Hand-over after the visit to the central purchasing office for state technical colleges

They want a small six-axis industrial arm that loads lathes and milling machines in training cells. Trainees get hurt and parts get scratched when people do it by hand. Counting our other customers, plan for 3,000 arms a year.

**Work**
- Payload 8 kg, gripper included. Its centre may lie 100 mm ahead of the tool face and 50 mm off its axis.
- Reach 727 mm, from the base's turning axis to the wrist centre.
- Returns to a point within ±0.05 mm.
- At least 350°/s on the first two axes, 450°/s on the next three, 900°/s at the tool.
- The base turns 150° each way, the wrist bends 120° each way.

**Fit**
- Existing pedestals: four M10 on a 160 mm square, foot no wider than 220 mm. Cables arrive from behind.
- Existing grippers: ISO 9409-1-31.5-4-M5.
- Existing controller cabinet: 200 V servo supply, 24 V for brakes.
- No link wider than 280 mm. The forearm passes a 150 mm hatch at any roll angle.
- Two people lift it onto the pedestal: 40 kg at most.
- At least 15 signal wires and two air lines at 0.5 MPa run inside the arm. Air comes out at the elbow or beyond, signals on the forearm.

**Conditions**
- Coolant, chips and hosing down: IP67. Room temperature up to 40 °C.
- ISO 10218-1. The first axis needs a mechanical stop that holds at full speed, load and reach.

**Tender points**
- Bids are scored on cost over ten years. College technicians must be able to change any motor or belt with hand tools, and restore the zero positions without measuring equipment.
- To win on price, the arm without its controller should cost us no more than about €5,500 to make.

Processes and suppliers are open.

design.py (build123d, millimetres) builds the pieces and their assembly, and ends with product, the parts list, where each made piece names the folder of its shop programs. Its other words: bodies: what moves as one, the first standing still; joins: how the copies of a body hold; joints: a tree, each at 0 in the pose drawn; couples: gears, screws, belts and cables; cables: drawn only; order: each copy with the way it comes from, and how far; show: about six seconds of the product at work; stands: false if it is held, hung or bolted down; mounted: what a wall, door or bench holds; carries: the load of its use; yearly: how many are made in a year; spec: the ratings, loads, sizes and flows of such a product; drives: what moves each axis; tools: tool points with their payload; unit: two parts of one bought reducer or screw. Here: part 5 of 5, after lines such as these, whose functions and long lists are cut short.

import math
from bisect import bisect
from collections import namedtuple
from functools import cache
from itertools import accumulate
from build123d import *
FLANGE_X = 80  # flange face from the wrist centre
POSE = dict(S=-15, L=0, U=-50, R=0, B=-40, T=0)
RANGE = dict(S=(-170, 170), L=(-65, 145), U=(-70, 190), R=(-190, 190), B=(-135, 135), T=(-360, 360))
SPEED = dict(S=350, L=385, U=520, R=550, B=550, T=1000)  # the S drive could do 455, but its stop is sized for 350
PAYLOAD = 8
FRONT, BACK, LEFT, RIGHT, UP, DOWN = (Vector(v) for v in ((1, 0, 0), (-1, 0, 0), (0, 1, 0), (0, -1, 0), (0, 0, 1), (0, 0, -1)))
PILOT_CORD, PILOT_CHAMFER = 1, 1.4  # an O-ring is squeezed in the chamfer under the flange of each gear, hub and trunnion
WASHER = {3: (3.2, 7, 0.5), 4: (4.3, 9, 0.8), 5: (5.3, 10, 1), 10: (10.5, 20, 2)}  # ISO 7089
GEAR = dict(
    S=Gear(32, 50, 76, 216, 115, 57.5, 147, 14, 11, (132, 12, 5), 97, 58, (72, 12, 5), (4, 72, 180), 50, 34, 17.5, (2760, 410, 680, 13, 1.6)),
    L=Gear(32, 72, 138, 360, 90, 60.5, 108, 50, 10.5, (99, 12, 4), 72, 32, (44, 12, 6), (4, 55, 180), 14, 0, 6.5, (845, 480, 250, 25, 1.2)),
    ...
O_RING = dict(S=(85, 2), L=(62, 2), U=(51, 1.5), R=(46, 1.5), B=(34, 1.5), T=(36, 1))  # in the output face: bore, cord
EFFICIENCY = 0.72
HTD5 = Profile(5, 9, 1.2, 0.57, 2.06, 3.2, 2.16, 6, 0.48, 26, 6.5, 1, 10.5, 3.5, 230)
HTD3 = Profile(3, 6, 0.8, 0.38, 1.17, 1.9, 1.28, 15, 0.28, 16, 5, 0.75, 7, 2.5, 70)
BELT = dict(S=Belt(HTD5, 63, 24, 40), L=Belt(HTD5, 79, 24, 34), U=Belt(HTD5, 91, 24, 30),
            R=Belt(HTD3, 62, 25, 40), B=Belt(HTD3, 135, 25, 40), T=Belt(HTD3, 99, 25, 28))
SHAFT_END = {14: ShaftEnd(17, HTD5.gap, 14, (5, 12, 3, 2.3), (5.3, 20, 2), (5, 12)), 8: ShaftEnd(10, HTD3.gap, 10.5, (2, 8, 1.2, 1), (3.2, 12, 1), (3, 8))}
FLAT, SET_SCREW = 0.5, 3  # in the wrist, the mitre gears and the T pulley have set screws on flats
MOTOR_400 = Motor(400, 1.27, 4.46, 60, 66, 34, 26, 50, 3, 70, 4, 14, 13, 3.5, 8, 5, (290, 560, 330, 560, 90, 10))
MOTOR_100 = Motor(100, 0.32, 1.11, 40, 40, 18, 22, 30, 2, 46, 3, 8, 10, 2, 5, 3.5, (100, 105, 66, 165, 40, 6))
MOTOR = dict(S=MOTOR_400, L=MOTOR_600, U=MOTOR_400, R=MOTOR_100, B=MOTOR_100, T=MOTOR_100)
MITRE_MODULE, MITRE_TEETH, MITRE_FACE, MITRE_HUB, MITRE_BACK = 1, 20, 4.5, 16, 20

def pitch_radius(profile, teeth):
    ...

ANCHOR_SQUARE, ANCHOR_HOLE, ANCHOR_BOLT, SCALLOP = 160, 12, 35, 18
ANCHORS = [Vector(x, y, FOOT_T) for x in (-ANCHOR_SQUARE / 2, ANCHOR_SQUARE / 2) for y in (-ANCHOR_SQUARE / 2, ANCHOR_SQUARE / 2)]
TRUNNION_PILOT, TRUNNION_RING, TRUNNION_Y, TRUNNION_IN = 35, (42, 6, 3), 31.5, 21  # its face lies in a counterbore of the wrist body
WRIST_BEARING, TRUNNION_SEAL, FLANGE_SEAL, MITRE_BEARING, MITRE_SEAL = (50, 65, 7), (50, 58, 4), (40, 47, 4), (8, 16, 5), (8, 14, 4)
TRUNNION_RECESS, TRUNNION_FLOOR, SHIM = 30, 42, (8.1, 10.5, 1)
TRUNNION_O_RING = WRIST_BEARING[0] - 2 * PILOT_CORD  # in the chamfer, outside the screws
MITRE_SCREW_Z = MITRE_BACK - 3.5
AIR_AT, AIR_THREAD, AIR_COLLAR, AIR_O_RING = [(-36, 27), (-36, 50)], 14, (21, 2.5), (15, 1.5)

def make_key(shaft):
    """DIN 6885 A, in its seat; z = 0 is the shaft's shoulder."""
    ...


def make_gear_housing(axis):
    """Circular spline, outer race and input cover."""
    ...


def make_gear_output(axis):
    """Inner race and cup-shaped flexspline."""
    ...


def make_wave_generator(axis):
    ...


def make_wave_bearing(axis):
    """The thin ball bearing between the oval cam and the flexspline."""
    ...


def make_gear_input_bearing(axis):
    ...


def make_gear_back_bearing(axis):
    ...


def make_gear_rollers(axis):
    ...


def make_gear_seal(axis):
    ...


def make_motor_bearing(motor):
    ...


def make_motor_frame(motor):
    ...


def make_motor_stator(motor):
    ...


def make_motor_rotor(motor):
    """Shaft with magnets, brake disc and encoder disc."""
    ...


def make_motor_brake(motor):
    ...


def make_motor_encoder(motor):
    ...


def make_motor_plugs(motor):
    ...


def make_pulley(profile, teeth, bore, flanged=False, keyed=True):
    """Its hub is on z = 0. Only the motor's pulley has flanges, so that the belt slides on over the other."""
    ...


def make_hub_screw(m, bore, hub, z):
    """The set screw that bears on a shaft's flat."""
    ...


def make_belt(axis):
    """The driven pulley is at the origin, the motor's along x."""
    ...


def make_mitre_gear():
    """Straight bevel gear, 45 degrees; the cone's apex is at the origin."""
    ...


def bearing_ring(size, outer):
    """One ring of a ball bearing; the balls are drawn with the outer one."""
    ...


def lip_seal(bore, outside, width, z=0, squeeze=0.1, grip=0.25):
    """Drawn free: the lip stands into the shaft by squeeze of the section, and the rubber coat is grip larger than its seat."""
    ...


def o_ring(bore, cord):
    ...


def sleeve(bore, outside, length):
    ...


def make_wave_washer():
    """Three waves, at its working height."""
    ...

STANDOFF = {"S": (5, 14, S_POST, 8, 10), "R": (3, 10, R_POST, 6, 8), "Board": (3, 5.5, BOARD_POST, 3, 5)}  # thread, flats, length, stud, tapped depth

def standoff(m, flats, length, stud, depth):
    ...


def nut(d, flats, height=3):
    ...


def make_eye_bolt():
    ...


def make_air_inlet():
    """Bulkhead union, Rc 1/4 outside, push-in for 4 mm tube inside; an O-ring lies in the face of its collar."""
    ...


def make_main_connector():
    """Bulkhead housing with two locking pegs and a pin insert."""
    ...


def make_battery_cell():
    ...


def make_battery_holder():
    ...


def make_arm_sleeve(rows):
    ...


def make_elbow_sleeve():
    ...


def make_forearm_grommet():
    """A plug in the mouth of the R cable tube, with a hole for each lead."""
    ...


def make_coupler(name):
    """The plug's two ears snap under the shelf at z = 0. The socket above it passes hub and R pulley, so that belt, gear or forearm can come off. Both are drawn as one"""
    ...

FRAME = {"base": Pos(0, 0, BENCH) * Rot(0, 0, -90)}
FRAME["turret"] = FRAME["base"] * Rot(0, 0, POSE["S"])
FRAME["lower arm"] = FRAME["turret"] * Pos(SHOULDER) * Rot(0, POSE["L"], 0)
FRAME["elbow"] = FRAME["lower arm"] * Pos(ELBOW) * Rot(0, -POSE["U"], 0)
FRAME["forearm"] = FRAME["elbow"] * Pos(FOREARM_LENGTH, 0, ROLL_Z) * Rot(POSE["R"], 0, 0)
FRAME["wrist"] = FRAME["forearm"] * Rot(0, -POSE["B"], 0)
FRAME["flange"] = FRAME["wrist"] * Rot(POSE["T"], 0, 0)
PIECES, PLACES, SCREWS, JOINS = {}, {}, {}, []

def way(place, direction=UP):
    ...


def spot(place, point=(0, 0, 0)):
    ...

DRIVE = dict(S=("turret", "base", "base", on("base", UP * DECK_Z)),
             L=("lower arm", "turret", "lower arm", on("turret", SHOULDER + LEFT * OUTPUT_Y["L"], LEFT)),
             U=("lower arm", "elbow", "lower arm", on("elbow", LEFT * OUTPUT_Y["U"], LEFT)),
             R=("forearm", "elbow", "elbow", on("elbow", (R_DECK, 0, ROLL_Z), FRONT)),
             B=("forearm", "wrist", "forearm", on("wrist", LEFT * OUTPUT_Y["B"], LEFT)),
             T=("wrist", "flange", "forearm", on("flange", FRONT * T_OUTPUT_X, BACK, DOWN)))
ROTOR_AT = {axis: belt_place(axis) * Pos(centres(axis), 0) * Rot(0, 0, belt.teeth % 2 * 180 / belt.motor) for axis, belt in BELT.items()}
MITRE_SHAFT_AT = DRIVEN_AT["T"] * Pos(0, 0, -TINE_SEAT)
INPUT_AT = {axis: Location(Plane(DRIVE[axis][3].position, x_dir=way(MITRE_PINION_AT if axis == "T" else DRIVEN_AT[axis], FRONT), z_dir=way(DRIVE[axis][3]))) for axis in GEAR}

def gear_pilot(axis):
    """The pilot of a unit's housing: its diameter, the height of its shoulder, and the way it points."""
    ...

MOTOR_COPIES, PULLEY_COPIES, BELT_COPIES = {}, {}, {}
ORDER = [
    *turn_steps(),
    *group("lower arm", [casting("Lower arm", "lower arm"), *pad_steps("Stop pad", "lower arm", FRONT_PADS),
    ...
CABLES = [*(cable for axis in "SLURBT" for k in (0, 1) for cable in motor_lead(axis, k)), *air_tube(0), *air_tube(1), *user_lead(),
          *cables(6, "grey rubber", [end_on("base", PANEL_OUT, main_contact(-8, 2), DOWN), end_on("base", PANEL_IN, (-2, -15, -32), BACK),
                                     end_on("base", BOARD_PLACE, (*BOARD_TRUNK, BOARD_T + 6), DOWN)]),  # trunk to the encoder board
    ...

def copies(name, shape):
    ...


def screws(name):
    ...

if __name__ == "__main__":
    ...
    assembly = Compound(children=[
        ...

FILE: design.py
        *copies("U gear back bearing", make_gear_back_bearing("U")),  # U gear back bearing
        *copies("U wave bearing", make_wave_bearing("U")),  # U wave bearing
        *copies("U wave generator", make_wave_generator("U")),  # U wave generator
        *copies("U pilot O-ring", o_ring(gear_pilot("U")[0], PILOT_CORD)),  # U pilot O-ring
        *copies("U O-ring", o_ring(*O_RING["U"])),  # U O-ring
        *copies("Pulley 5M 34", make_pulley(HTD5, 34, MOTOR_400.shaft)),  # Pulley 5M 34

        *copies("Motor 100 W stator", make_motor_stator(MOTOR_100)),  # Motor 100 W stator
        *copies("Motor 100 W rotor", make_motor_rotor(MOTOR_100)),  # Motor 100 W rotor
        *copies("Motor 100 W frame", make_motor_frame(MOTOR_100)),  # Motor 100 W frame
        *copies("Motor 100 W bearing", make_motor_bearing(MOTOR_100)),  # Motor 100 W bearing
        *copies("Motor 100 W brake", make_motor_brake(MOTOR_100)),  # Motor 100 W brake
        *copies("Motor 100 W encoder", make_motor_encoder(MOTOR_100)),  # Motor 100 W encoder
        *copies("Motor 100 W plugs", make_motor_plugs(MOTOR_100)),  # Motor 100 W plugs
        *copies("Pulley 3M 25", make_pulley(HTD3, 25, MOTOR_100.shaft, flanged=True)),  # Pulley 3M 25
        *copies("Pulley 3M 40", make_pulley(HTD3, 40, MOTOR_100.shaft)),  # Pulley 3M 40
        *copies("Key 2x8", make_key(MOTOR_100.shaft)),  # Key 2x8
        *copies("End washer M3", sleeve(*SHAFT_END[MOTOR_100.shaft].washer)),  # End washer M3
        *copies("Washer M3", sleeve(*WASHER[3])),  # Washer M3
        *copies("R belt", make_belt("R")),  # R belt
        *copies("U belt", make_belt("U")),  # U belt
        *copies("Wrist seal", lip_seal(*TRUNNION_SEAL)),  # Wrist seal
        *copies("Wrist bearing outer ring", bearing_ring(WRIST_BEARING, outer=True)),  # Wrist bearing outer ring
        *copies("Wrist bearing inner ring", bearing_ring(WRIST_BEARING, outer=False)),  # Wrist bearing inner ring
        *copies("B gear housing", make_gear_housing("B")),  # B gear housing
        *copies("B gear rollers", make_gear_rollers("B")),  # B gear rollers
        *copies("B gear seal", make_gear_seal("B")),  # B gear seal
        *copies("B flexspline", make_gear_output("B")),  # B flexspline
        *copies("B gear input bearing", make_gear_input_bearing("B")),  # B gear input bearing
        *copies("B gear back bearing", make_gear_back_bearing("B")),  # B gear back bearing
        *copies("B wave bearing", make_wave_bearing("B")),  # B wave bearing
        *copies("B wave generator", make_wave_generator("B")),  # B wave generator
        *copies("B pilot O-ring", o_ring(gear_pilot("B")[0], PILOT_CORD)),  # B pilot O-ring
        *copies("B O-ring", o_ring(*O_RING["B"])),  # B O-ring
        *copies("Trunnion O-ring", o_ring(TRUNNION_PILOT, PILOT_CORD)),  # Trunnion O-ring
        *copies("Trunnion face O-ring", o_ring(TRUNNION_O_RING, PILOT_CORD)),  # Trunnion face O-ring
        *copies("Mitre seal", lip_seal(*MITRE_SEAL)),  # Mitre seal
        *copies("Mitre bearing outer ring", bearing_ring(MITRE_BEARING, outer=True)),  # Mitre bearing outer ring
        *copies("Mitre bearing inner ring", bearing_ring(MITRE_BEARING, outer=False)),  # Mitre bearing inner ring
        *copies("Wave washer", make_wave_washer()),  # Wave washer
        *copies("Pulley 3M 28", make_pulley(HTD3, 28, MOTOR_100.shaft, keyed=False)),  # Pulley 3M 28
        *copies("Pulley 3M 28 set screw", make_hub_screw(SET_SCREW, MOTOR_100.shaft, HTD3.hub, HTD3.hub_l / 2)),  # Pulley 3M 28 set screw
        *copies("Shim", sleeve(*SHIM)),  # Shim
        *copies("Mitre gear", make_mitre_gear()),  # Mitre gear
        *copies("Mitre gear set screw", make_hub_screw(SET_SCREW, MITRE_BEARING[0], MITRE_HUB, MITRE_SCREW_Z)),  # Mitre gear set screw
        *copies("T gear housing", make_gear_housing("T")),  # T gear housing
        *copies("T gear rollers", make_gear_rollers("T")),  # T gear rollers
        *copies("T gear seal", make_gear_seal("T")),  # T gear seal
        *copies("T flexspline", make_gear_output("T")),  # T flexspline
        *copies("T gear input bearing", make_gear_input_bearing("T")),  # T gear input bearing
        *copies("T gear back bearing", make_gear_back_bearing("T")),  # T gear back bearing
        *copies("T wave bearing", make_wave_bearing("T")),  # T wave bearing
        *copies("T wave generator", make_wave_generator("T")),  # T wave generator
        *copies("T pilot O-ring", o_ring(gear_pilot("T")[0], PILOT_CORD)),  # T pilot O-ring
        *copies("T O-ring", o_ring(*O_RING["T"])),  # T O-ring
        *copies("Flange seal", lip_seal(*FLANGE_SEAL)),  # Flange seal
        *copies("B belt", make_belt("B")),  # B belt
        *copies("T belt", make_belt("T")),  # T belt
        *copies("Lower harness sleeve", make_arm_sleeve(3)),  # Lower harness sleeve
        *copies("Upper harness sleeve", make_arm_sleeve(2)),  # Upper harness sleeve
        *copies("Elbow harness sleeve", make_elbow_sleeve()),  # Elbow harness sleeve
        *copies("Forearm grommet", make_forearm_grommet()),  # Forearm grommet
        *copies("Power coupler", make_coupler("Power")),  # Power coupler
        *copies("Encoder coupler", make_coupler("Encoder")),  # Encoder coupler
        *copies("User coupler", make_coupler("User")),  # User coupler
        *copies("Main connector", make_main_connector()),  # Main connector
        *copies("Air inlet", make_air_inlet()),  # Air inlet
        *copies("Air inlet O-ring", o_ring(*AIR_O_RING)),  # Air inlet O-ring
        *copies("Air inlet nut", nut(AIR_THREAD, 17)),  # Air inlet nut
        *copies("Earth nut", nut(4, 7, 3.2)),  # Earth nut
        *copies("Board standoff", standoff(*STANDOFF["Board"])),  # Board standoff
        *copies("Battery holder", make_battery_holder()),  # Battery holder
        *copies("Battery cell", make_battery_cell()),  # Battery cell
        *copies("Eye bolt", make_eye_bolt()),  # Eye bolt
        *copies("Washer M10", sleeve(*WASHER[10])),  # Washer M10
        *screws("Button screw M5x10"),  # Button screw M5x10
        *screws("Screw M3x6"),  # Screw M3x6
        *screws("Screw M4x6"),  # Screw M4x6
        *screws("Screw M4x5"),  # Screw M4x5
        *screws("Screw M8x25"),  # Screw M8x25
        *screws("Button screw M4x10"),  # Button screw M4x10
        *screws("Screw M5x16"),  # Screw M5x16
        *screws("Screw M3x16"),  # Screw M3x16
        *screws("Screw M4x12"),  # Screw M4x12
        *screws("Button screw M5x12"),  # Button screw M5x12
        *screws("Screw M6x30"),  # Screw M6x30
        *screws("Screw M3x20"),  # Screw M3x20
        *screws("Button screw M4x8"),  # Button screw M4x8
        *screws("Screw M4x14"),  # Screw M4x14
        *screws("Screw M6x25"),  # Screw M6x25
        *screws("Screw M4x10"),  # Screw M4x10
        *screws("Screw M3x12"),  # Screw M3x12
        *screws("Button screw M3x8"),  # Button screw M3x8
        *screws("Screw M3x14"),  # Screw M3x14
        *screws("Screw M2.5x12"),  # Screw M2.5x12
        *screws("Screw M3x10"),  # Screw M3x10
        *screws("Stainless screw M3x35"),  # Stainless screw M3x35
        *screws("Stainless screw M3x14"),  # Stainless screw M3x14
        *screws("Screw M3x8"),  # Screw M3x8
        *screws("Stainless screw M4x8"),  # Stainless screw M4x8
        *screws("Stainless screw M4x12"),  # Stainless screw M4x12
        *screws("Screw M3x5"),  # Screw M3x5
        *screws("Screw M4x8"),  # Screw M4x8
        *screws("Button screw M4x12"),  # Button screw M4x12
        *screws("Stainless screw M3x10"),  # Stainless screw M3x10
        *screws("Stainless screw M10x35"),  # Stainless screw M10x35
    ])


# ---------------------------------------------------------------- the product

def hinge(name, link, body, place, direction=UP, **more):
    return {"name": name, "type": "hinge", "on": link, "moves": body, "at": spot(place), "axis": way(place, direction), **more}


def overall_ratio(axis):
    return (GEAR[axis].ratio + bool(GEAR[axis].bore)) * BELT[axis].driven / BELT[axis].motor


def at_joint(axis, motor_torque):
    return int(motor_torque * overall_ratio(axis) * EFFICIENCY)


def peak_torque(axis):
    """The controller holds it to the weakest of gear, motor and belt."""
    belt = BELT[axis]
    return min(GEAR[axis].peak, at_joint(axis, MOTOR[axis].peak), at_joint(axis, belt.profile.pull * pitch_radius(belt.profile, belt.motor) / 1000))


# axis: the link it turns on, the link it moves, and its direction there
AXES = dict(S=("base", "turret", UP), L=("turret", "lower arm", LEFT), U=("lower arm", "elbow", RIGHT), R=("elbow", "forearm", FRONT), B=("forearm", "wrist", RIGHT), T=("wrist", "flange", FRONT))
BODIES = {body: [] for body in FRAME}
for piece, places in PLACES.items():
    for number, (body, _) in enumerate(places, 1):
        BODIES.setdefault(body, []).append(f"{piece}-{number}")

product = {
    "name": "Six-axis industrial arm, 8 kg, 727 mm",
    "yearly": 3000,
    "pieces": PIECES,
    "bodies": BODIES,
    "joins": JOINS,
    # The ranges are the controller's; the hard stops of S, L and U lie 1 to 2 degrees beyond them.
    "joints": [*(hinge(axis, link, moved, FRAME[moved], direction, range=[limit - POSE[axis] for limit in RANGE[axis]]) for axis, (link, moved, direction) in AXES.items()),
               *(hinge(f"{axis} input", "wrist" if axis == "T" else DRIVE[axis][2], f"{axis} input", INPUT_AT[axis]) for axis in AXES),
               hinge("mitre shaft", "wrist", "mitre shaft", MITRE_SHAFT_AT),
               *(hinge(f"{axis} rotor", DRIVE[axis][2], f"{axis} rotor", ROTOR_AT[axis]) for axis in AXES)],
    # The T motor also turns with B, since its belt ends on the B axis; the couple leaves that share out
    "couples": [*({"follows": f"{axis} input", "drive": axis, "ratio": GEAR[axis].ratio + bool(GEAR[axis].bore), "between": [f"{axis} wave generator-1", f"{axis} {'gear housing' if GEAR[axis].bore else 'flexspline'}-1"], "unit": True} for axis in AXES),
                {"follows": "mitre shaft", "drive": "T input", "ratio": 1, "between": ["Mitre gear-1", "Mitre gear-2"]},
                *({"follows": f"{axis} rotor", "drive": "mitre shaft" if axis == "T" else f"{axis} input", "between": [PULLEY_COPIES[axis, "motor"], PULLEY_COPIES[axis, "driven"]],
                   "belt": BELT_COPIES[axis][0]} for axis in AXES)],
    "drives": [{"joint": axis, "by": MOTOR_COPIES[axis], "rated": min(GEAR[axis].rated, at_joint(axis, MOTOR[axis].rated)),
                "peak": peak_torque(axis), "speed": SPEED[axis], "brake": True, **({"with": "B"} if axis == "T" else {})} for axis in AXES],
    "tools": [{"on": "Tool flange-1", "at": spot(FRAME["flange"], FRONT * FLANGE_X), "payload_kg": PAYLOAD}],
    # Rails, all from the controller through the main connector:
    #   motor feeds, six drives, 3 x 0 to 200 V: S and U 3.2 A, L 4.3 A (each held to 10 A peak), R, B and T 0.9 A (3.1 A peak); 0.75 and 0.3 mm2 cores; the windings give 155 V at 7,500 rpm
    #   brakes, 24 V: 0.3 A each, two cores in each motor's power cable; the stop circuit in the controller cuts feeds and brakes together
    #   encoders, 5 V, 0.9 A in all, and six serial pairs: trunk to the encoder board, from there one encoder cable to each motor
    #   encoder backup, 3.6 V, 0.2 mA: battery pack to the encoder board, through its diode and a resistor that holds a short to 36 mA
    #   earth: one wire to a terminal; from the main connector to the plate's stud, to the base and to the turret; one core in each power cable earths its motor and the link that carries it
    # Of the 75 contacts, 50 take 18 phases, 8 brake cores, 16 encoder cores and 8 earths. Fuses and overload trips are in the controller.
    # The user cable (17 cores of 0.14 mm2) runs from socket to socket, the two air tubes (0.5 MPa) from the inlets to the outlets.
    "cables": CABLES,
    "order": ORDER,
    "show": [{"move": {"S": -25, "L": 45, "U": 50, "B": -5}, "seconds": 1.0},
             {"move": {"L": 65, "U": 55, "B": 10}, "seconds": 0.5},
             {"move": {"L": 20, "U": 60, "B": -40, "T": 90}, "seconds": 0.7},
             {"move": {"S": 60, "L": 10, "U": 85, "R": 90, "B": 95, "T": -180}, "seconds": 1.3},
             {"move": {"S": 125, "L": 45, "U": 50, "R": 0, "B": -5, "T": 180}, "seconds": 1.1},
             {"move": {"L": 65, "U": 55, "B": 10}, "seconds": 0.5},
             {"move": {"L": 20, "U": 60, "B": -40}, "seconds": 0.6},
             {"move": {"S": 0, "L": 0, "U": 0, "B": 0, "T": 0}, "seconds": 1.3}],
    "stands": False,
    "mounted": ["Base-1", *(f"Stainless screw M10x{ANCHOR_BOLT}-{k + 1}" for k in range(len(ANCHORS)))],
    "spec": {"grams": 32000, "ip": 67, "mates": [["Tool flange-1", "PCD 31.5"]]},
    "carries": [{"on": ["Tool flange-1"], "newtons": round(9.81 * PAYLOAD)}],
}
